**Ceiling-hung laser cutting robot arm**

**Who and why**
- Small shops that trim pressed and dished steel panels. Their floor is taken up by fixtures, so the arm hangs from a gantry.
- We build it and dealers sell, install and service it. They work with hand tools and a hoist.

**Scope**
- Six-axis arm with cutting head and nozzle height control
- Gantry, laser source, chiller and control cabinet stand apart

**Targets**
- 300 a year
- Payload 20 kg at the flange, head included, its centre of gravity up to 120 mm beyond the flange and 110 mm off its axis
- Reach 1,811 mm from the vertical axis to the wrist centre
- Travel: base ±185°, tool tilt ±90°, tool turn ±270°
- Half a turn of the base in 1.5 s, fully stretched and loaded
- Nozzle follows sheet errors of ±12 mm at 250 mm/s
- Repeatability ±0.1 mm
- Mass at most 290 kg with head
- If the control fails, solid stops end the arm's swing

**Must fit**
- Gantry pad: four M16 on a 300 mm square; base and its connectors within 400 × 400 mm
- Tool flange ISO 9409-1-80-6-M8
- Cabinet on 380 V three-phase, joined to the arm by one electrical plug
- QBH fibre, cooling water at 5 bar, nitrogen at 25 bar

**Environment and service**
- Sparks and metal dust; IP54
- The operator renews the optics' protective glass in 5 minutes
- A dealer exchanges the head in 15 minutes and keeps the taught tool point

**Cost**
- Factory cost at most 22,000 dollars, so that dealers can list it below 45,000

## Design

**What the loads ask**

Gravity is worst with the arm stretched level. I estimate 34 kg for the lower arm, 27 for the elbow, 22 for the forearm, 5 for the wrist, 8 for cables on the arm and 20 for payload.

- J2: (34×0.36 + 27×0.89 + 22×1.32 + 5×1.68 + 8×0.8 + 20×1.91) × 9.81 = 1,160 N m
- J3, by the same sum with 3 kg of the cables 0.43 m beyond it: about 417 N m
- J4 about 55, J5 50 and J6 20×9.81×0.11 = 22 N m
- J6's drive pushes against J5's, so with the load out to one side J5's drive needs 20×9.81×(0.22 + 0.11) + 2 for the wrist = 67 N m
- J1 carries no gravity, only about 200 kg m² of inertia

J3's peak drive torque is 1,500 N m, so I size forearm and wrist for 1,500/417 = 3.6 times their static load.

**Design decisions**

1. **Two nearly equal links.** Reach is 150 + 790 + √(250² + 835²) = 1,811.6 mm. At J3's +88° the wrist centre comes within 281 mm of J2's axis. Links of 600 and 1,062 mm reach as far, but stop at 530 mm and lose work close to the base.

2. **Iron at the gantry, aluminium beyond J2.** Base and turret are iron, because their mass adds no torque at J2. An iron lower arm with the same walls would add about 31 kg: 31×0.36×9.81 = 110 N m, which takes J2 to 1,270, past its reducer's 1,225. The lower arm is therefore a cored A356-T6 box with 11 mm walls. J2's 3,000 N m peak gives about 18 MPa in its shaft.

3. **Bought cycloidal reducers on J1 to J3, and no balancer.** A balancer would relieve J2, but adds pivots, mass and cost, and by the estimate above the reducer holds the load without it.

| Axis | Needs, N m | Motor through gearing | Gearing bears | Peak |
|---|---|---|---|---|
| J1 | inertia | 12×115.2×0.8 = 1,106 | 980 | 2,400 |
| J2 | 1,160 | 12×136×0.8 = 1,306 | 1,225 | 3,000 |
| J3 | 417 | 4×160×0.8 = 512 | 600 | 1,500 |
| J4, J5 | 55, 67 | 1.3×80×0.63 = 65.5 | at least 65 | 160 |
| J6 | 22 | 1.3×53.3×0.63 = 44 | at least 43 | 80 |

   Friction carries the torque at the bolts of these three reducers. J2's twelve M12 hold 12×45 kN×0.15×0.064 m = 5,180 N m. Steel plates under the heads keep them from sinking into the aluminium.

4. **Cables through the middle of J1, J4 and the wrist.** A loop round the base would have to take up 370° and could snag on the gantry. J1 has a fixed tube of 62 mm bore, J4 a spindle of 52 mm and the flange 50 mm. The wrist leads twist 200° over 0.68 m, and the tool's lead up to 360° over 1 m. Shoulder and elbow are passed by outside loops in conduit.

5. **A one-sided wrist with its motors in the forearm.** Motors at the elbow would need shafts through the spindle and fill the cables' way. A fork would need a second bearing and a wider wrist. Two hypoid pinions run along one side instead, in different planes, so that each clears the other's ring. A mitre pair turns the hollow flange. Tilt loads J5's crossed roller bearing with 2×180 N m/0.085 m = 4.2 kN against its 27.7 kN rating, and J4's with 2×1,000/0.1 = 20 kN against 42.1; gear forces and weight add about 5 kN to each.

6. **A separate slide for nozzle height.** The arm could follow the sheet itself, but would have to shake its heavy links; the slide moves less than 10 kg. At 10 m/s² that takes 10×(9.8+10) = 200 N, and the drive is rated 600. Its 4 mm screw gives 300 mm/s at 4,500 rpm. The motor is larger than needed, because the cost aim favours one 400 W type in all four small drives. The saddle moves ±15 mm and meets buffers 3 mm later.

7. **A head that a dealer can exchange.** Once fibre, hoses, plugs and earth wire are off, four M6 in open ears release slide and head as one. One dowel centres them and a second, in a slot, stops them turning. The slot's play is 0.03 mm over 195, or 0.02 mm at the nozzle. The protective glass sits in a drawer behind two M3. Nitrogen would bend a 4.1 mm glass to 1.19×2.5×12²/4.1² = 25 MPa, about half of what fused silica bears. Glass under pressure is given a factor of 4, so it is 6 mm thick: 1.19×2.5×12²/6² = 12 MPa. Its drawer is 12 mm high.

8. **One modular plug.** Seven motors, brakes and encoders, the forearm's socket and the gap sensor need 91 cores and 8 screens. A plain insert with enough contacts bears only 10 A on each, too little for J1 and J2, and a second plug breaks the brief. Six modules in one 24 B frame give 110 pins.

9. **Stops that the lower arm hits.** Steel blocks with polyurethane buffers, sunk in turret and elbow, meet its lugs 2° past either limit of J2 and J3. J1 turns more than a full circle, so one fixed block can't serve it. Base and turret have threads for a block and dog where 340° is enough.

**How the pieces are made**

- Large housings, and the covers of forearm and wrist: sand cast, with at least 1° draft outside and 3 mm of stock on the main machined faces. At 300 a year a die for each would cost too much, and ordinary die castings blister in T6 treatment.
- Gear cases, and the blocks and plates of slide and head: milled from 6061 plate, which needs no tooling.
- Tube, spindle, hub and flange: turned from C45, with seal lands hardened and ground.
- Sheet covers, sheet plates and washers: laser cut, and bent where needed.
- Spur gears: hobbed and case-hardened; J4, J5 and J6 have the same pair.
- Bought: motors, reducers, hypoid and mitre sets, bearings, rails, ball screw, optics and connectors.

**Assembly and service**

1. Join J1's reducer to the turret, set both on the base and push the cable tube in from below.
2. Add the J1 and J2 drives, then the lower arm and the elbow casing.
3. Build the wrist on the bench. Set the hypoid and mitre meshes with shims, then add gear case and motors.
4. Join forearm, spindle and roll housing. Fit the J4 gears and the wrist unit, and bolt all this to the elbow.
5. Lay in the finished harness, click its pins into the modules, close the covers and fill the gear rooms.
6. Hoist the arm by its turret bosses, bolt it up, set the zero marks, and fit adapter, slide and head.

**Check against the brief**

| Target | Verdict |
|---|---|
| 20 kg payload | J5's hypoid set must be confirmed for 67 N m, as only 65 is sure. Its motor is enough: holding the load out to one side takes 67/80 = 0.84 of its 1.3 N m, and lifting it 67/(80×0.63) = 1.33, which its peak torque covers. Met on J1, J3, J4 and J6 on estimated masses. Not shown on J2, which has only 5% in hand: the first arm is to be weighed, and lightened if J2 needs more than 1,225 N m |
| Reach 1,811 mm | Met: 1,811.6 |
| Base ±185°, tilt ±90° | Base met; tilt to be tested with leads plugged in. At −90° the slide's motor reaches back to 835 − 317 = 518 mm along the forearm, so socket and air outlet sit at 391 and 414 mm, where it can't meet their plugs |
| Tool turn ±270° | Met while J4 is within ±90°, missed beyond: J4 + J6 must stay within ±360° to spare the lead. Is that enough for the buyer? The full 200 + 270 = 470° would take 1.3 m of free lead, but its clamps at elbow and slide leave only 1 m; a lead that bears 470° a metre would have to be found |
| Half turn in 1.5 s | About 1.2 s (180/195 + 3.4×200/2,400); to be tested |
| ±12 mm at 250 mm/s | Met: ±15 mm, 300 mm/s |
| Repeatability ±0.1 mm | To be tested; 0.01 mm of mitre backlash alone is 0.045 at the nozzle |
| 290 kg | Met on estimates: 250 + 10 = 260 |
| Solid stops | Missed on J2 by a first sum: at 4,000 rpm the stretched arm hits with about 156×3.08²/2 = 740 J, or 93 kN over the buffer's free 8 mm, and the 4 × 26 mm end of the block's seat would bear 890 MPa, more than iron does. It needs a longer buffer and a deeper seat; J3's stop is to be worked out likewise, and both tested. Missed also on J1 at its full travel. There the turret's dog must push a block 34° round the base between solid ends (340 + 34 = 374°), strong enough for the drive's push and 200×3.64²/2 = 1,320 J, because without control the motor can reach 4,000 rpm (4,000/115.2×2π/60 = 3.64 rad/s) |
| Gantry pad | Met: 362 × 343 mm over the arm's own connectors, without the hood of the cabinet's cable; about 11 kN on a bolt when J2's peak torque swings the hanging arm along a diagonal and pushes sideways with about 2,200 N at J2 ((3,000 + 2,200×0.525)/0.42 + 270×9.81/4) |
| Flange, fibre, water | Met; the flange's rim is turned to Ø100 h8, because a plain pilot's play of 0.08 would leave it 0.03 under the standard's h8 |
| Nitrogen 25 bar | To be pressure-tested |
| 380 V cabinet, one electrical plug | Met: amplifiers in the cabinet feed the motors with 200 V, and 99 of 110 pins are used; module ratings are to be confirmed when ordering |
| IP54 | Missed in the base, else to be tested; motors and gear rooms are sealed, while base and cable ways are open and drain. The connector's rear and the battery board need a gasketed cover with glands; its room among the leads is to be worked out |
| Glass in 5 min, head in 15 | To be timed; the tool point is to be measured after an exchange, because a new head's own tolerances add to the dowels' play |
| 22,000 dollars at 300 a year | Not costed: suppliers' prices must be gathered and summed before release; served by sand castings, the shared small motor and spur pair, and no balancer |

Three trade-offs remain. On oily faces the J5 ring's eight M4 may grip with only 8×5.3 kN×0.12×0.0285 m = 145 N m against a 160 N m peak, so a hardened dowel backs them. J5 and J6 share one speed limit, because J6's gear is carried round by J5. After a full-speed hit on a stop, buffers and reducer must be checked.

The model that follows has neither J1's moving stop, nor a stronger stop for J2, nor the base's gasketed cover yet. All three must be worked out before its release.

design.py (build123d, millimetres) builds the pieces and their assembly, and ends with product, the parts list, where each made piece names the folder of its shop programs. Its other words: bodies: what moves as one, the first standing still; joins: how the copies of a body hold; joints: a tree, each at 0 in the pose drawn; holds_by: the pair that keeps a setting, or hand, or load; stops: copies that meet at the end of a range; loops: pins that close a linkage; couples: gears, screws, belts and cables; cables: drawn only; order: each copy with the way it comes from, and how far; show: about six seconds of the product at work; stands: false if it is held, hung or bolted down; mounted: what a wall, door or bench holds; along: threaded on before the wire is fixed; yearly: how many are made in a year; spec: the ratings, loads, sizes and flows of such a product; drives: what moves each axis; tools: tool points with their payload. Part 1 of 7:

FILE: design.py
"""Ceiling-hung six-axis laser cutting robot: 20 kg, 1811 mm reach, hollow wrist, height slide and fibre laser head.

Each link is drawn as on an arm that stands upright with all axes at zero: X forward, Y to its left, Z away from the base.
"""

import math
from functools import cache
from typing import NamedTuple

from build123d import *


# ---------------------------------------------------------------- axes
CEILING = 1511.8
SHOULDER = (150, 525)  # J2, out from J1 and from the base face
ARM_LENGTH = 790
ELBOW_RISE = 250
FOREARM_LENGTH = 835
WRIST_LENGTH = 100
POSE = {"J1": -102, "J2": 28, "J3": -5, "J4": 182, "J5": 25, "J6": -51}
# The controller's limits with slide, head and their lead fitted; J3 is measured against the lower arm
TRAVEL = {"J1": (-185, 185), "J2": (-100, 160), "J3": (-220, 88), "J4": (-200, 200), "J5": (-90, 90), "J6": (-270, 270)}
SUM_TRAVEL = {"J2 + J3": (-273, 185), "J4 + J6": (-360, 360)}
BARE_TRAVEL = {"J5": (-180, 180), "J6": (-450, 450)}  # the wrist's own, without a tool
KEEP_OUT = {"d": 660, "high": 680}  # a cylinder about J1, round base and turret; the controller keeps upper arm and tool out of it in every pose
STROKE = 15  # height slide, each way

# ---------------------------------------------------------------- shop sizes
DRAFT, CAST_BLEND = 1, 6
STOCK = 3  # on cast faces that are machined
LEAD_IN = 0.5
FIT, PILOT_PLAY = 0.03, 0.08  # come off a ground shaft or spigot, and off a turned one
SLOT_PLAY, SLOT_FLOAT = 0.03, 1  # a dowel's room in its slot: across in all, and along it each way
PRESS, CUP_PRESS, CONE_PRESS = 0.09, 0.03, 0.01  # interference in aluminium, of a needle bearing's R7 seat, and of a cone's k6 journal
NIP = 0.2  # a bearing's ring stands so far proud of its seat, so that its clamp bears on it
KEEPER_NIP, RING_NIP, CAP_NIP = 0.04, 0.02, 0.6  # the same where it is set to the measured rings, and of a pair that may be 0.5 short
DRILL_POINT, JIG_POINT = 140, 118
PITCH = {3: 0.5, 4: 0.7, 5: 0.8, 6: 1, 8: 1.25, 10: 1.5, 12: 1.75}
TAP_DRILL = {3: 2.5, 4: 3.3, 5: 4.2, 6: 5, 8: 6.8, 10: 8.5, 12: 10.2}
CLEARANCE = {3: 3.4, 4: 4.5, 5: 5.5, 6: 6.6, 8: 9, 10: 11, 12: 13.5}
COUNTERBORE = {3: 6.5, 4: 8, 5: 10, 6: 11, 8: 15, 10: 18, 12: 20}
CAP_HEAD = {3: (5.5, 2.5), 4: (7, 3), 5: (8.5, 4), 6: (10, 5), 8: (13, 6), 10: (16, 8), 12: (18, 10)}  # ISO 4762: across, key
BUTTON_HEAD = {3: (5.7, 1.65, 2), 4: (7.6, 2.2, 2.5), 5: (9.5, 2.75, 3), 6: (10.5, 3.3, 4), 8: (14, 4.4, 5), 10: (17.5, 5.5, 6)}  # ISO 7380: across, high, key
KEYS = {3: (1.4, 3), 4: (1.8, 4), 5: (2.3, 5), 8: (3.3, 7)}  # DIN 6885 by width: depth in the hub, height
CORD, CORD_ROOM, CORD_DEPTH = 2, 5.2, 1.5  # O-rings round the pilots
TICK = (0.6, 0.28)  # engraved lines: wide, deep
COVER_SHEET, SHEET, PLATE, STOUT = 2, 3, 4, 6
SHIM = 0.5  # behind each hypoid and mitre gear; chosen at assembly, in steps of 0.02, to set the mesh
MARK = (3, 1.5)  # zero marks, across and deep: a dot on each side of a joint, in line at 0 degrees
PLUG, PLUG_SUNK = (8, 1, 8), 1  # DIN 906 taper plugs of the gear rooms: thread, pitch, long
BEND_K = 0.38


# ---------------------------------------------------------------- bought drive parts
class Motor(NamedTuple):
    """AC servo motor with brake and encoder; its flange lies on z = 0 and its shaft points to +z."""

    frame: float
    length: float
    brake: float
    cap: tuple  # across, long
    pilot: tuple  # across, high
    circle: float
    screw: int
    flange: tuple  # across the corners, thick
    collar: tuple  # across, to the shoulder
    shaft: tuple  # across, to the tip
    key: int
    end_screw: int


class Reducer(NamedTuple):
    """Two-stage cycloidal reducer along Y; its output looks toward -Y."""

    spigot: float
    flange: float
    carrier: float
    rear: float
    seat: float
    head_face: float
    nose: float


class Bearing(NamedTuple):
    bore: float
    outside: float
    width: float


LARGE_MOTOR = Motor(130, 158, 42, (92, 34), (110, 5), 145, 8, (165, 12), (30, 20), (24, 56), 8, 8)
MIDDLE_MOTOR = Motor(90, 131, 36, (72, 27), (80, 4), 100, 6, (116, 9), (20, 10), (14, 34), 5, 5)
SMALL_MOTOR = Motor(60, 72, 24, (56, 44), (50, 3), 70, 5, (78, 8), (14, 20), (11, 31), 4, 4)
J2_REDUCER = Reducer(182, 222, 160, -38, -66, -90, -100)
J3_REDUCER = Reducer(150, 183, 132, -42, -62, -86, -98)
ROLL_BEARING, WRIST_BEARING = Bearing(80, 120, 16), Bearing(70, 100, 13)  # crossed rollers
PINION_BEARING, SCREW_BEARING = Bearing(10, 30, 9), Bearing(8, 22, 7)  # 7200 B, 708 A
ROLL_NEEDLE, WRIST_NEEDLE = Bearing(20, 26, 12), Bearing(16, 22, 12)  # HK 2012, HK 1612
J1_SEAL, ROLL_SEAL, TUBE_SEAL, WRIST_SEAL, LINER_SEAL = Bearing(70, 90, 10), Bearing(90, 110, 12), Bearing(60, 80, 8), Bearing(80, 90, 5), Bearing(55, 63, 5)
SEAL_CONE = 4  # DIN 3760: a shaft that enters its seal starts so much smaller, over as long a cone
ADAPTER_SEAL, RETAINER_SEAL = Bearing(8.7, 14, 1), Bearing(6.7, 11, 1)  # bonded seals under the heads that lie in grease
RAIL, CARRIAGE = (12, 8, 4.5), (27, 45.4, 3)  # miniature 12: wide, high, counterbore; wide, long, gap
NUT_FLANGE, NUT_LONG, COUPLING, DRIVE_END = (40, 30, 10), 40, (25, 26), 6  # ball screw 12 x 4
SHAFT_WASHER, MOTOR_WASHER, CROSS_WASHER = Bearing(4.3, 16, 1.2), Bearing(9, 30, 4), Bearing(6.6, 22, 3)
LOCK_NUT, UNION = (8, 9.2), (11, 0.75, 12)  # thread, high; the air line's bulkhead unions: thread, pitch, long
PINION_SHIM, KEEPER_SHIM, CROSS_SHIM, SCREW_SHIM = Bearing(10.1, 16, SHIM), Bearing(22.1, 29.9, SHIM), Bearing(17.1, 24, SHIM), Bearing(8.1, 14, 1)  # DIN 988
HEAD_WASHER = Bearing(4.3, 9, 0.8)  # ISO 7089
SHAFT_KEY = (3, 14)  # DIN 6885 A: wide, long
SPLINE = (17, 1, 15)  # DIN 5480 on the cross shaft: size, module, teeth
J1_GEARS, WRIST_GEARS, MITRE_GEARS = (2, 27, 87), (1, 24, 32), (3, 28, 28)  # module, teeth, teeth
BACKLASH, MITRE_BACKLASH = 0.06, 0.005  # off the teeth of each spur gear, and of each gear of the lapped mitre pair
RATIOS = {"J1": 35.75, "J2": 136, "J3": 160, "J4": 60, "J5": 60, "J6": 40}  # reducers and hypoid sets
J1_CENTRES, WRIST_CENTRES = (m * (a + b) / 2 for m, a, b in (J1_GEARS, WRIST_GEARS))

# ---------------------------------------------------------------- taper roller bearing 30203 of the cross shaft
TAPER_BORE = 17  # bore
TAPER_OD = 40  # outside diameter
TAPER_T = 13.25  # width in all, back to back
TAPER_B = 12  # width of the inner ring
TAPER_CW = 11  # width of the outer ring
TAPER_RI = 1  # inner ring: corner radius at the back, smallest
TAPER_RO = 1.0  # outer ring: corner radius at the back, smallest
TAPER_ROLLER = 5.4  # roller diameter, middle
TAPER_N = 14  # rollers
TAPER_ANGLE = 13.134  # outer raceway from the axis
TAPER_LEAN = 11.054  # roller axis from the shaft's axis
TAPER_APEX = -66.056  # height where the cones meet
TAPER_S = 74.325  # from there to the roller's middle
CROSS_BEARING = Bearing(TAPER_BORE, TAPER_OD, TAPER_T)

# ---------------------------------------------------------------- base
BASE_SIDE, BASE_HIGH, BASE_WALL = 343, 238, 18
BASE_FOOT_D, BASE_TOP_D = 340, 292
FOOT_SIZE, FOOT_HIGH, FOOT_CORNER = (128, 64), 22, 22
ANCHOR_PITCH, ANCHOR_HOLE = 300, 18  # four M16 into the gantry
BOX_WIDTH, BOX_HIGH, BOX_REAR = 256, 212, -153.5
DECK_UNDER, DECK_SEAT = 214, 232
PANEL_SEAT, PANEL_SIZE, PANEL_MIDDLE = -148, (200, 190), 107
PANEL_FACE = PANEL_SEAT - PLATE
PANEL_WINDOW, GASKET_SIZE, GASKET_ROOM = (176, 164), (187, 177, 2), 1.4
CONNECTOR_AT, CONNECTOR_SIZE = (20, 142), (120, 43, 38)
CONNECTOR_PITCH, CONNECTOR_WINDOW = (130, 32), (112, 35)  # bulkhead housing of size 24 B, EN 175301-801
MODULE_SIZE, MODULE_PITCH, MODULE_REAR = (14.2, 34.2), 14.65, PANEL_FACE + 22  # its Han-Modular frame holds six modules, A to F
MODULE_WALL, SHROUD_DEEP, PIN_LONG, EARTH_PIN = 1, 9, 8, (4, 98)  # the frame's two leading earth pins: across, apart
EARTH_BAR_AT, EARTH_BAR, EARTH_STUD, EARTH_STUD_PITCH = (10, 173), (124, 12, 8), (5, 20), 110  # behind the plate: long, high, thick; its flush studs: thread, long
EARTH_WAY, EARTH_WAY_PITCH, EARTH_WAY_LINE, EARTH_WAY_SCREW = 5, 8, -2, (4, 6.5, 2.5)  # the bar's terminals; their screws: thread, head, high
BATTERY_AT, BATTERY_SIZE = (37, 66), (84, 70, 9)
AIR_INLET_AT = (-76, 139)
BOARD_AT, BOARD_SIZE, BOARD_SCREW_PITCH, STANDOFF = (-52, 72), (64, 76, 1.6), (54, 66), (4.2, 12)
BOARD_CORNER, CELL_PLUG_AT, HARNESS_PLUG_AT = 3, (16, -18), (0, 22)
RING_D, RING_FROM, RING_TO = 250, 242, 306  # case of the J1 reducer
RING_SEAM = 256
J1_CARRIER_D, J1_SPIGOT_D, J1_SPIGOT_TOP, J1_CASE_CIRCLE = 190, 200, 312, 230
J1_INPUT_D, J1_INPUT_TOP, J1_INPUT_PILOT = 108, 316, 80
TUBE_BORE, TUBE_WAY, TUBE_FLANGE, TUBE_TOP = 62, 72, (108, 8), 398
HARNESS_CLAMP_AT, EARTH_AT, EARTH_LUG, EARTH_WASHER = 181, (-61, 0), 1, Bearing(5.3, 10, 0.6)
LARGE_LEAD_D, MIDDLE_LEAD_D, SMALL_LEAD_D, TOOL_LEAD_D, SIGNAL_LEAD_D, AIR_TUBE_D = 14, 11, 9.5, 11, 8, 6
BRAKE_TAIL_D, SENSOR_TAIL_D, TAIL_PITCH = 3, 4, 4.5  # a brake's pair, and the two screened pairs of an encoder or the gap sensor, out of their jacket
BUSH_THICK, BUSH_SQUEEZE, BUSH_SLIT, BUNDLE_D, BUNDLE_AT, LARGE_LEAD_AT = 20, 0.8, 1, 33, (-4, 0), (13.5, 13.5)
WHEEL_TEETH, WHEEL_WEB = (326, 346), 330
J1_STOP_AT, J1_STOP_SEAT = (142, 12), 231  # two M10 in base and turret take the block and dog that hold J1 to 340 degrees or less; with its 370 they are left off

# ---------------------------------------------------------------- turret
TURRET_PARTING = -25
DISC_D, DISC_TOP, HUB_TOP = 270, 358, 394
WEB_OUTLINE = [(84, RING_TO - 5.5), (150, RING_TO - 5.5), (198, 318), (198, 358), (221, 420), (221, 500), (84, 500)]
WEB_SIDE, J2_MOTOR_SEAT = -62, 60
BARREL_D, BARREL_BACK, MOTOR_BOSS = 252, (84, 14), 144
GEAR_ROOM_TOP, PINION_ROOM_D, PINION_ROOM_FLOOR = 349, 66, 322
ADAPTER_FOOT_D, ADAPTER_TOP = 122, 438
HOOD_SIDES, HOOD_SEAT = (-38, 42), 356
HOOD_PATH = [(-142, HOOD_SEAT), (-95, HOOD_SEAT), (-95, 505), (-72, 545), (12, 545)]
CONDUIT_D, CLAMP_PITCH, CLAMP_WIDTH, CLAMP_THICK = 46, 72, 24, 3
HOOD_CLAMP_AT = (-22, 446)
HOOD_COVER_SIDE, HOOD_COVER_POINTS = [(-99, 505), (-99, 478), (-30, 478), (-30, 440), (10, 455)], [(-52, -24), (-6, -24)]
J2_CLIP_AT, J2_CLIP_SEAT = (172, 342), 58  # holds the J2 motor's lead 0.54 m from the base's bush
LIFT_BOSS_D, LIFT_BOSS_AT, LIFT_FACES = 34, (61, 324), (-138, 166)  # two M12 a side take the transport brackets, by which the arm is hoisted and turned over
TURRET_EARTH_AT, TURRET_EARTH_SEAT = (-36, -56), 397

# ---------------------------------------------------------------- lower arm
ARM_PARTING, ARM_WALL = -140, 11
ARM_INNER, ARM_OUTER, ARM_SEAT = -104, -222, -108
# along the arm, half width, inner face, start of the chamfer, half width of the outer face, outer face
ARM_ROWS = [
    (0, 127, ARM_INNER, -150, 98, -178),
    (104, 104, ARM_INNER, -180, 68, ARM_OUTER),
    (215, 77, -131, -207, 64, ARM_OUTER),
    (670, 75, -131, -207, 62, ARM_OUTER),
    (708, 79, ARM_INNER, -196, 62, ARM_OUTER),
    (730, 82, ARM_INNER, -156, 64, -171),
    (ARM_LENGTH, 84, ARM_INNER, -150, 64, -171),
]
ARM_CORE_HOLES, ARM_CORE_HOLE_D = (250, 410, 570), 44
HUB_POCKET, HUB_FLOOR = (86, 70), -150  # radius, to its flat side
HUB_CAP_D = 115
ARM_CLAMPS_AT = (130, 686)
ARM_COVER_SPAN, ARM_COVER_HALVES, ARM_COVER_HIGH = (152, 664), (58, 33, 26), 36  # halves: over the flanges, foot, top
HUB_RIB = ((-146, 83, 8), (-170.5, 71, 7))  # at its foot and its top: level, radius, half width
ARM_EARTH_AT = (-23, 330)  # under the cover
ARM_TIE_HOLES = (5, 15, (166, 555, 650))  # across, to each side, along the arm

# ---------------------------------------------------------------- end stops of J2 and J3
OVERRUN = 2  # degrees from the controller's limit to the buffer
STOP_BLOCK, STOP_SUNK, STOP_SCREW_PITCH = (52, 26, 38), 4, 20  # long, wide, high
BUFFER, BUFFER_SUNK, BUFFER_LEVEL = (20, 13), 5, 26  # across, long
BUFFER_FACE = STOP_BLOCK[0] / 2 - BUFFER_SUNK + BUFFER[1]
J2_STOP_RADIUS, J3_STOP_RADIUS, ARM_LUG_TOP = 127, 118, -75
LUG_FOOT, LUG_FOOT_SLOPE, LUG_FOOT_TOP = 39, 45, -99  # the foot of J3's lug: wider at the parting, degrees, and its end under the stop block's path

# ---------------------------------------------------------------- elbow
CASING_PARTING, CASING_WEB = -44, (-64, -22)
CASING_BARREL_D, J3_MOTOR_SEAT = 188, -16
CASING_PAD, CASING_TOP, CASING_UNDER, CASING_FRONT = 127, 140, 120, 204
ELBOW_CLAMP_AT = (-80, 100)
CASING_BOSS_D, CASING_BOSS_FACE, CASING_BOSS_POINTS = 26, -71, [(-35, 112), (30, 112), (140, 12)]
SPREADER = (85, 21)  # under each pair of the roll housing's screws
OCTAGON = (97, 100, 40)  # half width, half height, half a flat
ROLL_REAR, ROLL_PARTING, ROLL_FRONT, ROLL_NOSE = 80, 181, 210, 223
ROLL_FOOT = CASING_TOP - ELBOW_RISE
ROLL_POCKET, ROLL_POCKET_FLOOR, ROLL_SLOT, ROLL_SLOT_FLOOR = (120, -92, 156, -42), -82, (92, 14, 138, 30), 95
ROLL_ROOM_D, ROLL_BULKHEAD, ROLL_ENTRY_D = 151, 176, 175
SEAL_PLATE_SPAN, SEAL_PLATE_SEAT, SEAL_PLATE_PILOT, SEAL_PLATE_CIRCLE = (120, 130), 126, 154, 166
ROLL_BEARING_AT = 188
ROLL_BEARING_END = ROLL_BEARING_AT + ROLL_BEARING.width
SPINDLE_BORE, SPINDLE_FLANGE, SPINDLE_REAR, SPINDLE_PILOT = 52, (130, 226), 118, 70
J4_PINION_AT, J4_RING, ROLL_MESH = (150, 36), (96, 136), 3.8
J4_MOTOR_AT = (J4_PINION_AT[0], J4_PINION_AT[1] + WRIST_CENTRES)
J4_NEEDLE_AT, ELBOW_EARTH_AT = 26, (74, 128)
KEEPER_D, KEEPER_THICK, KEEPER_SPIGOT = 39, 5, 2
THRUST_END = KEEPER_SPIGOT + 2 * PINION_BEARING.width
GEAR_CASE_THICK = 40
DRIVE_CASE_BOX = (104, 8, CASING_FRONT, 100)
LEAD_COUPLING, CLIP, CLIP_SCREW, CLIP_LEVEL = (25, 90), (12, 2.3), 21, 108  # the tool's lead parts here: across, long; its clip: wide, thick
ROLL_NOTCH, ROLL_LEADS = (8, 62), (11, 58)  # the wrist's leads lie side by side in a notch that is open to the rear
ROLL_LEAD_LINE = DRIVE_CASE_BOX[0] - CLIP[1] - LEAD_COUPLING[0] / 2
LEAD_COUPLING_AT = (ROLL_LEAD_LINE, ROLL_LEADS[1] - TOOL_LEAD_D / 2)
GUARD_SIDES, GUARD_SPAN, GUARD_DEPTH = (20, 156), (-64, 97), 130
POST_AT, POST_SEAT, POST_TUBE = (98, -45), -24, (16, 3)  # under the guard's free corner

# ---------------------------------------------------------------- forearm
FOREARM_REAR, FOREARM_FRONT = 250, 592
FOREARM_BRIDGE = FOREARM_FRONT - 20  # from here to the front a bridge joins the two rails
GEAR_CASE_FRONT = FOREARM_FRONT + GEAR_CASE_THICK
FOREARM_HALF = [(0, 78), (-92, 76), (-102, 60), (-118, 24)]  # half of the section that forearm, gear case and wrist case share
RAIL_INSIDE, MOTOR_COVER_SEAT, COVER_SCREW_LINE = 64, -88, 70
# along the forearm, half height, start of the chamfer, side face, its half height
FOREARM_ROWS = [(244, 66, -28, -66, 27), (275, 69, -30, -68, 28), (322, 75, -62, -91, 44), (355, 78, -86, -91, 71), (598, 78, -86, -91, 71)]
COLLAR_ROWS = [(244, 66, 28, 66, 27), (275, 69, 28, 66, 27), (293, 71, 14, 57, 24)]
TUBE_COVER_ROWS = [(290.5, 70.5, 12, 57, 24), (355, 77, 13, 57, 24), (600, 77, 13, 57, 24), (612, 72, 9, 46, 19)]
MOTOR_COVER_NOSE = [(324, 36, -93, -95, 20), (357, 75, -93, -106, 24)]
GUIDE_TUBE_D, GUIDE_TUBE_SPAN = 56, (254, 612)
TUBE_SLOT, TRIM_THICK, TRIM_LEG = (497, -22, 567, 22), 1.5, 3  # the wrist's leads leave the tube here
LEAD_COLLAR_D, LEAD_COLLAR_AT, LEAD_CIRCLE, HOSE_CLIP = 90, 440, 73, (12, 1)  # and are clamped here; the clip's band: wide, thick
LEAD_TURN_AT = 529
# across, where it turns back from and to, and its angle in the collar
FOREARM_LEADS = {
    "J5": (SMALL_LEAD_D, (-13, 10), (-16, -48), 240),
    "J6": (SMALL_LEAD_D, (-10.5, -1.5), (-5, -58.5), 262),
    "signals": (SIGNAL_LEAD_D, (4, -9), (6, -57), 283),
    "air": (AIR_TUBE_D, (12, -6), (14, -47), 301),
    "earth": (3, (17, 1), (18, -36), 315),
}
SIGNAL_PLATE_BOX, SIGNAL_SOCKET_AT, AIR_OUTLET_AT, SIGNAL_SEAT = (361, -68, 456, -6), (391, -22), (414, -17), 74.5  # behind the slide's motor, which reaches back to 518 at J5's -90 degrees
# The wrist's two hypoid pinions lie in different planes, so that each passes 1 clear of the other's ring
J5_PINION_AT, J6_PINION_AT, GEAR_SLANTS = (-89.5, 20), (-93, -24), (25, -16)
J5_RING, J6_RING, WRIST_MESH = (66, 90), (76, 104), 2.5  # the toothed bands and their working depth
WRIST_NEEDLE_AT, PINION_BODY_D = 129, 22  # the heads bend 0.06 at most under the rated load
FOREARM_EARTH_AT = (582, 42)
WHEEL_HUB, WHEEL_FACE, PINION_FACE = (17, 10), 10, 12

# ---------------------------------------------------------------- wrist
WRIST_FLANGE_FRONT, WRIST_CASE_INNER, WRIST_CASE_BOSS, WRIST_COVER_SEAT = 654, -58, -55, -108
TIP_RADIUS, TIP_TAIL = 76, (778, 24)
OIL_BOSS_AT, OIL_BOSS_D, OIL_BOSS_INSIDE = (FOREARM_LENGTH, 48), 26, -109
OIL_LEVEL_AT = (FOREARM_LENGTH + 22, 18)  # leaves a third of the wrist's room to air
PAD_HALF, PAD_REAR, PAD_SLOPE, PAD_PLATE = 50, -30.5, 16, (86, 86)
J5_BEARING_AT, J5_SEAL_SHOULDER = -61, 86  # the shoulder keeps the seal in against the oil
J5_BEARING_END = J5_BEARING_AT - WRIST_BEARING.width
CLAMP_RING_SIZE = Bearing(92, 120, 7)
DISC_RADIUS, DISC_INNER, HUB_SEAT, HUB_FLANGE_D, WRIST_FLAT = 64, -27, -47, 110, -54
WRIST_RING_D, WRIST_RING_REAR, J6_BEARING_AT, RETAINER_FRONT = 120, 27, 60, 81
J6_BEARING_END = J6_BEARING_AT + WRIST_BEARING.width
FLUTE_SPAN, FLUTE_FROM, FLUTE_FLOOR = (12, 56), 26, 47
MITRE_ROOM_D, MITRE_ROOM_FLOOR, MITRE_FACE, MITRE_PILOT = 91, 32.5, 10, 54
LINER_D, LINER_SEAL_AT, LINER_END = 54, 46, 48.5
CROSS_BEARINGS_AT, J5_RING_PILOT, HUB_END = (-52, -81), 46, -79  # the cones' backs
J5_RING_BACK_D, J5_RING_CIRCLE, MITRE_BACK_D = 82, 57, 76
RING_DOWEL = (6, 16)  # ISO 8734
CUPS_AT = (CROSS_BEARINGS_AT[0] - CROSS_BEARING.width, CROSS_BEARINGS_AT[1] + CROSS_BEARING.width)
FLANGE_D, FLANGE_BORE, FLANGE_CIRCLE = 100, 50, 80  # ISO 9409-1-80-6-M8

# ---------------------------------------------------------------- height slide and head
ADAPTER_BOX, ADAPTER_REAR, ADAPTER_FRONT = (-72, -125, 72, 105), -3, 12
SLIDE_BOX, SLIDE_FRONT, SLIDE_FLOOR, SLIDE_ROOM = (-52, -115, 52, 130), 76, 20, (-45, -105, 45, 110)
SCREW_LINE, SCREW_D, SCREW_LEAD, SCREW_END = 42, 12, 4, -40
RAIL_LINE, RAIL_LENGTH, CARRIAGE_HIGH, CARRIAGE_PITCH = 30, 145, 13, 20
SADDLE_HALVES, NUT_D, NUT_CIRCLE, STOP_PIN = (44.2, 24), 24, 32, (8, 100)
STOP_LINE, SLIDE_EARTH_AT = 67, (-36, 118)
SLIDE_OVERRUN = 3  # from the controller's limit to the buffers
SLIDE_BUFFER, SLIDE_BUFFER_FROM = Bearing(7.8, 16, 16), 28.5  # tight on the stop pins, beside the walls
SLIDE_LAND, RAIL_SEAT = SLIDE_FLOOR + 1.5, (44, 82)  # the floor between the rails' seats, and their far corner
SLIDE_COVER_SHEET, SLIDE_WINDOW, WIPER_SIZE = 1.5, (90, 92), (100, 156, 3)
SLIDE_EAR, SLIDE_EARS_AT = (70, 11, 10), (61, 75)  # out to, half its length, thick; its screw
BEARING_CAP, BEARING_CAP_CIRCLE = Bearing(17, 37, 5), 29
LEAD_GROOVE, LEAD_LINE, LEAD_BEND = (14, 2, 16), 9, 33  # wide, its floors in adapter and slide; the lead's middle and its radius there
SPLITTER_BODY, SPLITTER_NECK, SPLITTER_SQUEEZE = (-14, 62, 14, 96), (-10, 80, 10, ADAPTER_BOX[3]), 0.3
AMPLIFIER_BOX, AMPLIFIER_HIGH, AMPLIFIER_EAR = (-49, -74, -31, -39), 20, (10, 3)  # of the gap sensor
COLUMN_SIDE, COLUMN_TOP = 60, 200
HEAD_PLATE_BOX, HEAD_PLATE_REAR, HEAD_PLATE_FRONT = (-50, -95, 50, 138), 80, 92
BEAM_LINE, HEAD_SIDE, HEAD_TOP, HEAD_JOINT, HEAD_BOTTOM = 130, 60, 42, -75, -110
SOCKET_TOP, HOLDER_END, NOZZLE_TIP = 100, -168, -190
LENS_D, LENS_RIM, LENS_RING, BEAM_WAY = 30, 4, (31, 1, 4), 22  # the ring: thread, pitch, thick
CELL_D, CELL_SPAN, COLLIMATOR_SEAT, CELL_SCREW_AT = 37, (-21, -10), -19, -14  # the collimator stands still
SLEEVE_D, SLEEVE_SPAN, SLEEVE_FLOOR, LENS_SEAT = 35, (-60, -29), -68, -38  # the focusing lens slides, and the focus with it
FOCUS_AT, FOCUS_CRANK, FOCUS_TURN, FOCUS_STEP = -48, 8, 60, 0.5  # the dial's axis, its crank, its turn each way, and the focus's shift from tick to tick
FOCUS_TRAVEL = FOCUS_CRANK * math.sin(math.radians(FOCUS_TURN))
FOCUS_PIN, PIN_PLAY, CRANK_REACH, GUIDE_PIN_AT = (4, 16), 0.04, 13, (15, -51)  # the pins' tips from the beam
DIAL_D, DIAL_THICK, DIAL_JOURNAL, DIAL_GRIP, DIAL_SLOT = 52, 4, (25, 12), (26, 10, 5), (38, 5)  # journal: across, long; grip: long, wide, high; slots: circle, wide
SOCKET_RING, DRAWER_RING = 40, 27  # bores of the O-rings that shut the lenses' room above and below
WINDOW, DRAWER_SIZE, DRAWER_FRONT, DRAWER_GRIP, DRAWER_WAY = (27.9, 6), (36, 12), 6, 68, 24
DRAWER_CORNERS, DRAWER_RAMP = (7, 14), (4, 15)  # unlike corners let it in one way up only; the seals' lead-ins: long, degrees
WINDOW_SEAL, WINDOW_SEAL_SQUEEZE = Bearing(24, 32.2, 3.2), 0.35  # as fitted
SOCKET_SPIGOT, CENTRING_AT, SET_SCREW, PLUNGER_PRESSED = (32, 12), 36, (5, 16), 1.1
HOLDER_PILOT, CERAMIC_THREAD = 26, 12

# ---------------------------------------------------------------- P-clip of the J2 motor's lead
P_CLIP_D = 14  # diameter of the cable, pipe or hose that it holds
P_CLIP_W = 12  # width of the steel band
P_CLIP_T = 0.8  # thickness of the band
P_CLIP_LINER = 1.5  # thickness of the rubber under the band
P_CLIP_BEND = 1.5  # inner radius of the upper leg's bend
P_CLIP_HOLE = 5.3  # screw hole
P_CLIP_HX = 14.0  # from the bundle's axis to the screw
P_CLIP_END = 20.0  # from the bundle's axis to the legs' end
P_CLIP_RUN = 6.48  # straight rubber on the lower leg
P_CLIP_ARC = 292  # how far the rubber goes round the loop
P_CLIP_WIDE = 14.4  # width over the rubber

# ---------------------------------------------------------------- spring plungers of the fibre socket
PLUNGER_D = 5  # thread, M
PLUNGER_L = 18  # body length, without the nose
PLUNGER_NOSE = 2.4  # pin diameter
PLUNGER_S = 2.3  # stroke; the nose stands out as far
PLUNGER_SLOT = 0  # screwdriver slot's width; 0 with a hexagon socket
PLUNGER_HEX = 1.5  # hexagon socket across flats; 0 with a slot
PLUNGER_DEEP = 1.5  # depth of the slot or socket


# ================================================================ outlines and features
PLANES = {"X": Plane.YZ, "Y": Plane.XZ, "Z": Plane.XY}
AXES = {"X": Axis.X, "Y": Axis.Y, "Z": Axis.Z}
CENTRE = (0, 0)


def plane(axis, at):
    """The plane across an axis; its sketch coordinates are (y, z), (x, z) or (x, y)."""
    return PLANES[axis].offset(-at if axis == "Y" else at)


def sign(way):
    return 1 if way[0] == "+" else -1


def unit(way):
    return AXES[way[1]].direction * sign(way)


def seat(way, at, point=CENTRE):
    """A place on a face, with z along the way that the face looks."""
    face = plane(way[1], at)
    return Location(Plane(face.from_local_coords(tuple(point)), x_dir=face.x_dir, z_dir=unit(way)))


def polar(d, angles, centre=CENTRE):
    """Points on a circle: at the given angles, or so many evenly spaced and half a step off the axis."""
    if isinstance(angles, int):
        angles = [(k + 0.5) * 360 / angles for k in range(angles)]
    return [(centre[0] + d / 2 * math.cos(math.radians(a)), centre[1] + d / 2 * math.sin(math.radians(a))) for a in angles]


def grid(us, vs):
    return [(u, v) for u in us for v in vs]


def spaced(count, pitch):
    return [(k - (count - 1) / 2) * pitch for k in range(count)]


def corners(pitch, centre=CENTRE):
    return grid(*[(c - p / 2, c + p / 2) for c, p in zip(centre, pitch)])


def moved(points, centre):
    return [(u + centre[0], v + centre[1]) for u, v in points]


def motor_points(motor, centre=CENTRE):
    return polar(motor.circle, 4, centre)


def box_about(centre, size):
    return (centre[0] - size[0] / 2, centre[1] - size[1] / 2, centre[0] + size[0] / 2, centre[1] + size[1] / 2)


def mirrored(half):
    """A whole outline from its upper half."""
    return [*half, *[(u, -v) for u, v in reversed(half) if v]]


def outline(points, radius=0):
    """A polygon; radius rounds all its corners, or each by its own."""
    radii = radius if isinstance(radius, (list, tuple)) else [radius] * len(points)
    area = sum(a[0] * b[1] - a[1] * b[0] for a, b in zip(points, [*points[1:], points[0]]))
    with BuildSketch() as sketch:
        Polygon(*(points if area > 0 else points[::-1]), align=None)
        for point, r in zip(points, radii):
            if r:
                fillet(sketch.vertices().sort_by_distance(point)[0], r)
    return sketch.sketch


def oblong(box, radius=0):
    u0, v0, u1, v1 = box
    return outline([(u0, v0), (u1, v0), (u1, v1), (u0, v1)], radius)


def disc(d, centre=CENTRE):
    with BuildSketch() as sketch:
        with Locations(centre):
            Circle(d / 2)
    return sketch.sketch


def discs(d, points):
    with BuildSketch() as sketch:
        with Locations(*points):
            Circle(d / 2)
    return sketch.sketch


def egg(a, ra, b, rb):
    """Two circles and the tangents between them."""
    along = math.degrees(math.atan2(b[1] - a[1], b[0] - a[0]))
    spread = math.degrees(math.acos((ra - rb) / math.dist(a, b)))
    first, second = polar(2 * ra, [along + spread, along + 180, along - spread], a), polar(2 * rb, [along - spread, along, along + spread], b)
    with BuildSketch() as sketch:
        with BuildLine():
            ThreePointArc(*first)
            Line(first[2], second[0])
            ThreePointArc(*second)
            Line(second[2], first[0])
        make_face()
    return sketch.sketch


def pad(sketch, axis, start, end, mode=Mode.ADD):
    """Extrudes a sketch along an axis, in the part that is being built."""
    extrude(plane(axis, start) * sketch, amount=end - start, dir=AXES[axis].direction, mode=mode)


def drafted(sketch, axis, parting, *ends, draft=DRAFT):
    """A sketch on the parting, drawn out to each end with draft."""
    with BuildPart() as body:
        for end in ends:
            face = (plane(axis, parting) * sketch).face()
            if face.normal_at().dot(AXES[axis].direction) * (end - parting) < 0:
                face = -face
            extrude(face, amount=abs(end - parting), taper=draft)
    return body.part


def spin(points, axis="Z", centre=CENTRE, radius=0, mode=Mode.ADD):
    """Revolves a half section (radius, along the axis), in the part that is being built."""
    origin, along, across = plane(axis, 0).from_local_coords(tuple(centre)), AXES[axis].direction, PLANES[axis].x_dir
    revolve(Plane(origin, x_dir=across, z_dir=across.cross(along)) * outline(points, radius), Axis(origin, along), mode=mode)


def blend(builder, radius, *places):
    """Fillets the runs of inside corners that pass nearest to the places, in the part that is being built."""
    part, faces, run = builder.part.solid(), {}, []
    for face in part.faces():
        for edge in face.edges():
            faces.setdefault(edge, []).append(face)

    def hollow(edge):
        middle = edge.position_at(0.5)
        a, b = (faces[edge][k].normal_at(middle) for k in (0, -1))
        return a.get_angle(b) > 25 and part.is_inside(middle + (a - b).normalized() * 0.2, 1e-4)

    sharp = [edge for edge in faces if edge.length > 0.01 and hollow(edge)]
    found = [min(sharp, key=lambda edge: edge.distance_to(place)) for place in places]
    while found:
        run, sharp = run + found, [edge for edge in sharp if edge not in found]
        found = [edge for edge in sharp if any(math.dist(tuple(a), tuple(b)) < 0.01 for other in found for a in other.vertices() for b in edge.vertices())]
    fillet(run, radius)


def steps(start, *sections):
    """A stepped line (radius, along) from sections (diameter, end), or (diameter, last diameter, end) for a cone."""
    points = []
    for *ds, end in sections:
        points += [p for p in ((ds[0] / 2, start), (ds[-1] / 2, end)) if p not in points[-1:]]
        start = end
    return points


class Turned(NamedTuple):
    """A round piece: its outside and its bore run from the same end."""

    axis: str
    outside: list
    inside: list = None
    edge: float = LEAD_IN

    def section(self):
        """The half section, with every square outer corner chamfered."""
        ring = [*self.outside, *(self.inside or [(0, self.outside[0][1]), (0, self.outside[-1][1])])[::-1]]
        ring = [p for p, before in zip(ring, ring[-1:] + ring) if p != before]
        if self.outside[0][1] > self.outside[-1][1]:
            ring.reverse()
        points = []
        for before, here, after in zip(ring[-1:] + ring, ring, ring[1:] + ring[:1]):
            back, on = Vector(before) - Vector(here), Vector(after) - Vector(here)
            square = abs(back.normalized().dot(on.normalized())) < 1e-6 and on.cross(back).Z > 0
            if self.edge and here[0] and square and min(back.length, on.length) >= 2.5 * self.edge:
                points += [tuple(Vector(here) + way.normalized() * self.edge)[:2] for way in (back, on)]
            else:
                points.append(here)
        return points

    def turn(self):
        spin(self.section(), self.axis)


def sleeve(outside, bore, start, end, axis="Z", edge=LEAD_IN):
    return Turned(axis, steps(start, (outside, end)), steps(start, (bore, end)), edge)


class Holes(NamedTuple):
    """Like holes in the face that looks along way and lies at `at`."""

    way: str
    at: float
    points: list
    d: float
    depth: float
    through: bool = True
    thread: int = 0
    tapped: float = 0
    sink: tuple = (0, 0)  # counterbore: across, deep
    reamed: bool = False
    fine: float = 0  # the pitch, if it isn't the coarse one
    point: float = DRILL_POINT

    @property
    def pitch(self):
        return self.fine or PITCH.get(self.thread, 0)

    def seats(self, lift=0):
        """Where the screws' heads bear."""
        return [seat(self.way, self.at + sign(self.way) * (lift - self.sink[1]), point) for point in self.points]

    def threads(self):
        ends = [(place.position, (place * Pos(0, 0, -self.tapped)).position) for place in self.seats()]
        return [{"male": False, "d": self.thread, "pitch": self.pitch, "from": list(a), "to": list(b)} for a, b in ends]

    def cut(self):
        wide = (self.thread, self.tapped) if self.thread else self.sink
        line = steps(0, *[(d, -deep) for d, deep in (wide, (self.d, self.depth)) if deep and (d == wide[0] or deep > wide[1])])
        point = 0 if self.through else self.d / 2 / math.tan(math.radians(self.point / 2))
        with BuildPart(mode=Mode.PRIVATE) as drill:
            spin([(0, 0), *line, (0, -self.depth - point)])
        with Locations(*[seat(self.way, self.at, p) for p in self.points]):
            add(drill.part, mode=Mode.SUBTRACT)


def tapped(way, at, points, m, engaged):
    """Blind threads for screws that go in by so much."""
    thread = math.ceil(2 * (engaged + 1.5 * PITCH[m]) + 0.2) / 2
    return Holes(way, at, points, TAP_DRILL[m], math.ceil(2 * (thread + 1.5 * PITCH[m]) + 0.2) / 2, False, m, thread)


def tapped_through(way, at, points, m, thick):
    return Holes(way, at, points, TAP_DRILL[m], thick, True, m, thick)


def clearance(way, at, points, m, thick, sink=0):
    return Holes(way, at, points, CLEARANCE[m], thick, sink=(COUNTERBORE[m], sink))


def port(way, at, point, thick):
    """For a taper plug."""
    d, pitch, long = PLUG
    return Holes(way, at, [point], d - pitch, thick, True, d, PLUG_SUNK + long + 3 * pitch, fine=pitch)


def earth_hole(way, at, point):
    """For an earth wire's own screw, on a face that is left bare."""
    return tapped(way, at, [point], 5, 9)


def zero_mark(way, at, point, drill=DRILL_POINT):
    return Holes(way, at, [point], *MARK, False, point=drill)


def reamed(way, at, points, d, depth, through=False):
    return Holes(way, at, points, d, depth, through, reamed=True)


class Bore(NamedTuple):
    """A round seat from top down to floor. cored: the hole that is there before; lead: its chamfer."""

    way: str
    top: float
    floor: float
    d: float
    centre: tuple = CENTRE
    cored: float = 0
    lead: float = 0
    through: bool = False

    def cut(self):
        r, lip = self.d / 2, self.top - sign(self.way) * self.lead
        mouth = [(r + self.lead, self.top), (r, lip)] if self.lead else [(r, self.top)]
        spin([(0, self.top), *mouth, (r, self.floor), (0, self.floor)], self.way[1], self.centre, mode=Mode.SUBTRACT)


def pilot_seat(way, at, d, depth, centre=CENTRE, cored=0, through=False):
    """A pilot's bore with the step for its O-ring."""
    step = at - sign(way) * CORD_DEPTH
    return [Bore(way, at, step, d + CORD_ROOM, centre, cored), Bore(way, step, at - sign(way) * depth, d, centre, cored, LEAD_IN, through)]


class Pocket(NamedTuple):
    way: str
    top: float
    floor: float
    shape: Sketch

    def cut(self):
        pad(self.shape, self.way[1], self.floor, self.top, Mode.SUBTRACT)


class Slot(NamedTuple):
    """For a dowel that only keeps a piece from turning; it points at the spigot or dowel that centres the piece."""

    way: str
    at: float
    point: tuple
    toward: tuple
    d: float
    depth: float

    @property
    def floor(self):
        return self.at - sign(self.way) * self.depth

    def ends(self):
        along = math.degrees(math.atan2(self.toward[1] - self.point[1], self.toward[0] - self.point[0]))
        return polar(2 * SLOT_FLOAT, [along, along + 180], self.point)

    def shape(self, stock=0):
        (start, end), r = self.ends(), (self.d + SLOT_PLAY) / 2 - stock
        return egg(start, r, end, r)

    def cut(self):
        pad(self.shape(), self.way[1], self.floor, self.at, Mode.SUBTRACT)

class Flat(NamedTuple):
    """A face that is milled right across a box (u0, v0, u1, v1)."""

    way: str
    floor: float
    box: tuple
    stock: float = 2 * STOCK

    def cut(self):
        pad(oblong(self.box), self.way[1], self.floor, self.floor + sign(self.way) * self.stock, Mode.SUBTRACT)


class Ramp(NamedTuple):
    """A slope in a floor that looks along +Z; it falls along x, from a box's first side to its second."""

    floor: float
    box: tuple
    angle: float
    way: str = "+Z"

    @property
    def fall(self):
        return abs(self.box[2] - self.box[0]) * math.tan(math.radians(self.angle))

    def cut(self):
        x0, y0, x1, y1 = self.box
        pad(outline([(x0, self.floor), (x1, self.floor), (x1, self.floor - self.fall)]), "Y", y0, y1, Mode.SUBTRACT)


class Groove(NamedTuple):
    """One cutter wide, along a circle: all round, or between two angles."""

    way: str
    top: float
    floor: float
    width: float
    circle: float
    centre: tuple = CENTRE
    span: tuple = ()
    through: bool = False

    def points(self):
        return polar(self.circle, [self.span[0], sum(self.span) / 2, self.span[1]], self.centre)

    def cut(self):
        with BuildSketch(mode=Mode.PRIVATE) as sketch:
            if self.span:
                SlotArc(Edge.make_three_point_arc(*self.points()), self.width)
            else:
                add(pierced(disc(self.circle + self.width, self.centre), disc(self.circle - self.width, self.centre)))
        pad(sketch.sketch, self.way[1], self.floor, self.top, Mode.SUBTRACT)


def ring_groove(way, at, bore, centre):
    """For an O-ring between two flat faces."""
    width = 1.25 * CORD
    return Groove(way, at, at - sign(way) * CORD_DEPTH, width, bore + width, centre)


class Ticks(NamedTuple):
    """Engraved lines, each from point to point."""

    way: str
    at: float
    lines: list

    def cut(self):
        wide, deep = TICK
        add([drafted(egg(a, wide / 2, b, wide / 2), self.way[1], self.at, self.at - sign(self.way) * deep, draft=45) for a, b in self.lines], mode=Mode.SUBTRACT)


def radial(angle, inner, outer, centre=CENTRE):
    return [polar(2 * r, [angle], centre)[0] for r in (inner, outer)]


def hole_and_slot(way, at, points, d, depth):
    """For the piece that goes onto two dowels: the first centres it, and the second keeps it from turning."""
    return [reamed(way, at, points[:1], d, depth), Slot(way, at, points[1], points[0], d, depth)]


def machine(features):
    for feature in features:
        feature.cut()


class Slab(NamedTuple):
    """A piece that is milled from plate: its outline from start to end along an axis."""

    shape: Sketch
    axis: str
    start: float
    end: float

    def pad(self):
        pad(self.shape, self.axis, self.start, self.end)


class Bend(NamedTuple):
    """The flap lies to the left of the line from start to end; a positive angle folds it up."""

    start: tuple
    end: tuple
    angle: float


class Sheet(NamedTuple):
    """A laser-cut blank with its bends, outermost first; place is where the blank's underside lies in the piece."""

    blank: Sketch
    thick: float
    place: Plane
    bends: tuple = ()

    def fold(self):
        with BuildPart(mode=Mode.PRIVATE) as flat:
            extrude(self.blank, amount=self.thick, dir=(0, 0, 1))
        body = flat.part
        for bend in self.bends:
            along = (Vector(bend.end) - Vector(bend.start)).normalized()
            across, used = Vector(0, 0, 1).cross(along), allowance(bend.angle, self.thick)
            start, end = (Plane(Vector(bend.start) + across * s * used / 2, z_dir=across) for s in (-1, 1))
            hinge = Axis(start.origin + Vector(0, 0, 2 * self.thick if bend.angle > 0 else -self.thick), along if bend.angle > 0 else -along)
            stays, flap = body.split(start, Keep.BOTTOM), body.split(end, Keep.TOP)
            knee = Solid.revolve(stays.faces().filter_by(start).sort_by(Axis(start.origin, across))[-1], abs(bend.angle), hinge)
            body = stays.fuse(knee, flap.translate(across * -used).rotate(hinge, abs(bend.angle))).clean()
        add(self.place * body)


def allowance(angle, thick):
    """Length of a bend whose inner radius is one thickness."""
    return math.radians(abs(angle)) * thick * (1 + BEND_K)


def setback(angle, thick):
    """From the underside's sharp corner to where the bend starts."""
    return (2 * thick if angle > 0 else thick) * math.tan(math.radians(abs(angle) / 2))


def unrolled(path, thick):
    """For a strip whose underside follows path: each bend's place and angle, where each leg's corner would lie, and the length."""
    headings = [math.degrees(math.atan2(b[1] - a[1], b[0] - a[0])) for a, b in zip(path, path[1:])]
    bends, legs, run = [], [0], math.dist(path[0], path[1])
    for before, after, a, b in zip(headings, headings[1:], path[1:], path[2:]):
        angle = after - before
        middle = run - setback(angle, thick) + allowance(angle, thick) / 2
        bends.append((middle, angle))
        legs.append(middle + allowance(angle, thick) / 2 - setback(angle, thick))
        run = legs[-1] + math.dist(a, b)
    return bends, legs, run


def pierced(shape, *holes):
    """A blank less round holes (d, points) and other cut-outs."""
    with BuildSketch() as sketch:
        add(shape)
        for hole in holes:
            if isinstance(hole, tuple):
                with Locations(*hole[1]):
                    Circle(hole[0] / 2, mode=Mode.SUBTRACT)
            else:
                add(hole, mode=Mode.SUBTRACT)
    return sketch.sketch


def flank(module, teeth, radius, backlash):
    """Half the angle that a 20 degree involute tooth takes up at a radius."""
    pressure = math.radians(20)
    roll = math.acos(min(module * teeth / 2 * math.cos(pressure) / radius, 1))
    return (math.pi / 2 - backlash / module) / teeth + math.tan(pressure) - pressure - math.tan(roll) + roll


def tooth_gap(module, teeth, turn=0, backlash=BACKLASH):
    """The gap between two teeth, turned from +x by so many degrees."""
    pitch = module * teeth / 2
    root, tip = pitch - 1.25 * module, pitch + 1.1 * module
    foot = max(root + 0.4 * module, pitch * math.cos(math.radians(20)))
    side = [(r, math.pi / teeth - flank(module, teeth, r, backlash)) for r in (foot, (foot + tip) / 2, tip)]
    side = [(root, side[0][1] - 0.2 * module / root), *side, (tip + module, side[-1][1])]
    left, right = ([polar(2 * r, [turn + s * math.degrees(a)])[0] for r, a in side] for s in (1, -1))
    with BuildSketch() as sketch:
        with BuildLine():
            Polyline(right[1], right[0], left[0], left[1])
            ThreePointArc(*left[1:4])
            Polyline(left[3], left[4], right[4], right[3])
            ThreePointArc(*right[1:4])
        make_face()
    return sketch.sketch


def cut_teeth(module, teeth, start, end):
    """Spur teeth about Z, one of them on +x."""
    gap = tooth_gap(module, teeth, 180 / teeth)
    with BuildSketch(Plane.XY.offset(start), mode=Mode.PRIVATE) as gaps:
        with PolarLocations(0, teeth):
            add(gap)
    extrude(gaps.sketch, amount=end - start, dir=(0, 0, 1), mode=Mode.SUBTRACT)


def spline(root, tip):
    """The cross shaft's spline between two diameters; its flanks are straight."""
    _, module, teeth = SPLINE
    half = lambda r: math.pi * module / 4 - (r - module * (teeth + 1) / 2) * math.tan(math.radians(24))
    tooth = outline(mirrored([(r, half(r)) for r in (root / 2 - 0.3, tip / 2)]))
    with BuildSketch() as sketch:
        Circle(root / 2)
        with PolarLocations(0, teeth):
            add(tooth)
    return sketch.sketch


def keyway(bore, width):
    return oblong((0, -width / 2, bore / 2 + KEYS[width][0], width / 2))


def key(shaft, width):
    """A parallel key as it stands in its shaft, toward +x."""
    return oblong((0, -width / 2 + 0.01, shaft / 2 + KEYS[width][0] - 0.2, width / 2 - 0.01))


# ================================================================ end stops
STOP_SCREW_POINTS = grid((-STOP_SCREW_PITCH / 2, STOP_SCREW_PITCH / 2), [0])
STOP_BLOCK_HOLES = clearance("+Z", STOP_BLOCK[2], STOP_SCREW_POINTS, 8, STOP_BLOCK[2], 9)
BUFFER_SEATS = [Bore(way, sign(way) * STOP_BLOCK[0] / 2, sign(way) * (STOP_BLOCK[0] / 2 - BUFFER_SUNK), BUFFER[0] + 0.1, (0, BUFFER_LEVEL)) for way in ("-X", "+X")]


def stop_outline(more=0):
    return oblong(box_about(CENTRE, [side + 2 * more for side in STOP_BLOCK[:2]]), 6.5 + more)


class Stop(NamedTuple):
    """A block with a buffer at each end, sunk in a casting's side, which takes the blow. A lug of the lower arm meets it just past each of the joint's limits."""

    joint: str
    centre: tuple
    radius: float
    angle: float  # from Z toward X
    face: float

    @property
    def floor(self):
        return self.face + STOP_SUNK

    @property
    def spot(self):
        """Takes an outline to the block's place on the casting's side."""
        return Pos(self.centre) * Rot(0, 0, -self.angle) * Pos(0, self.radius)

    @property
    def place(self):
        return seat("-Y", self.floor) * self.spot

    @property
    def points(self):
        return [tuple((self.spot * Pos(point)).position)[:2] for point in STOP_SCREW_POINTS]

    def pocket(self, top):
        return Pocket("-Y", top, self.floor, self.spot * stop_outline(0.05))

    def lug(self):
        """Its outline on the arm's parting, toward +z from the joint; with its draft, each end then meets a buffer."""
        low, high = TRAVEL[self.joint]
        lean = (self.floor - BUFFER_LEVEL - BUFFER[0] / 2 - ARM_PARTING) * math.tan(math.radians(DRAFT))
        block = Rot(0, 0, (high - low) / 2 + OVERRUN - 180) * Pos(lean - BUFFER_FACE, self.radius)
        near, inner, outer, far = [(block * Pos(0, s * (STOP_BLOCK[1] / 2 + 1))).position for s in (-1.5, -1, 1, 6)]
        with BuildSketch() as sketch:
            add(pierced(disc(2 * outer.length), disc(2 * inner.length)))
            add(outline([(near.X, near.Y), (far.X, far.Y), (-far.X, far.Y), (-near.X, near.Y)]), mode=Mode.INTERSECT)
            fillet(sketch.vertices(), 3)
        return sketch.sketch


J2_STOP = Stop("J2", SHOULDER, J2_STOP_RADIUS, 180 + sum(TRAVEL["J2"]) / 2, WEB_SIDE)
J3_STOP = Stop("J3", CENTRE, J3_STOP_RADIUS, -sum(TRAVEL["J3"]) / 2, CASING_WEB[0])


def stop_block():
    return Slab(stop_outline(), "Z", 0, STOP_BLOCK[2])


def stop_block_cuts():
    return [STOP_BLOCK_HOLES, *BUFFER_SEATS]


def make_stop_block():
    with BuildPart() as block:
        stop_block().pad()
        machine(stop_block_cuts())
    return block.part


# ================================================================ base
J1_CARRIER_POINTS = polar(150, 12)
J1_STOP_POINTS = grid(J1_STOP_AT[:1], (-J1_STOP_AT[1], J1_STOP_AT[1]))
TUBE_POINTS = polar(92, 4)
PANEL_POINTS = corners((PANEL_SIZE[0] - 14, PANEL_SIZE[1] - 14), (0, PANEL_MIDDLE))
CONNECTOR_POINTS = corners(CONNECTOR_PITCH, CONNECTOR_AT)
BATTERY_POINTS = corners((BATTERY_SIZE[0] - 10, BATTERY_SIZE[1] - 10), BATTERY_AT)
BOARD_POINTS = corners(BOARD_SCREW_PITCH, BOARD_AT)
EARTH_STUD_POINTS = moved(grid(spaced(2, EARTH_STUD_PITCH), [0]), EARTH_BAR_AT)
J1_CARRIER_HOLES = clearance("-Z", DECK_UNDER, J1_CARRIER_POINTS, 10, DECK_SEAT - DECK_UNDER)
BASE_PIN_HOLES = reamed("+Z", FOOT_HIGH, corners((224, 304)), 8, FOOT_HIGH + STOCK, True)  # locating pins in the gantry pad
BASE_EARTH = earth_hole("-Z", DECK_UNDER, EARTH_AT)
BASE_DRAIN_HOLES = Holes("+Z", BASE_HIGH, polar(226, [60, 180, 300]), 8, BASE_HIGH - DECK_UNDER + STOCK)


@cache
def base_skin():
    half, top = BASE_SIDE / 2, BASE_HIGH + STOCK
    with BuildPart() as skin:
        spin([(0, -STOCK), (BASE_FOOT_D / 2, -STOCK), (BASE_TOP_D / 2, top), (0, top)], radius=[0, 0, 9, 0])
        pad(oblong((-half - 10, -BOX_WIDTH / 2, BOX_REAR + 8, BOX_WIDTH / 2)), "Z", -STOCK, BOX_HIGH - 8, Mode.SUBTRACT)
        box = drafted(oblong((BOX_REAR, -BOX_WIDTH / 2, -40, BOX_WIDTH / 2), 14), "Z", -STOCK, BOX_HIGH)
        add(box.fillet(5, box.faces().sort_by(Axis.Z)[-1].edges()))
        add(drafted(oblong((90, -36, half, 36), 20), "Z", -STOCK, BASE_HIGH - 4, draft=3.5))  # stop rib
        for centre in corners((BASE_SIDE - FOOT_SIZE[0], BASE_SIDE - FOOT_SIZE[1])):
            add(drafted(oblong(box_about(centre, FOOT_SIZE), FOOT_CORNER), "Z", -STOCK, FOOT_HIGH, draft=2))
        blend(skin, CAST_BLEND, *[(x, y, FOOT_HIGH) for x, y in corners((182, 280))])
    return skin.part


def panel_window():
    return oblong(box_about((0, PANEL_MIDDLE), PANEL_WINDOW), 16)


def gasket_outline(more=0):
    return oblong(box_about((0, PANEL_MIDDLE), [side + 2 * more for side in GASKET_SIZE[:2]]), 23 + more)
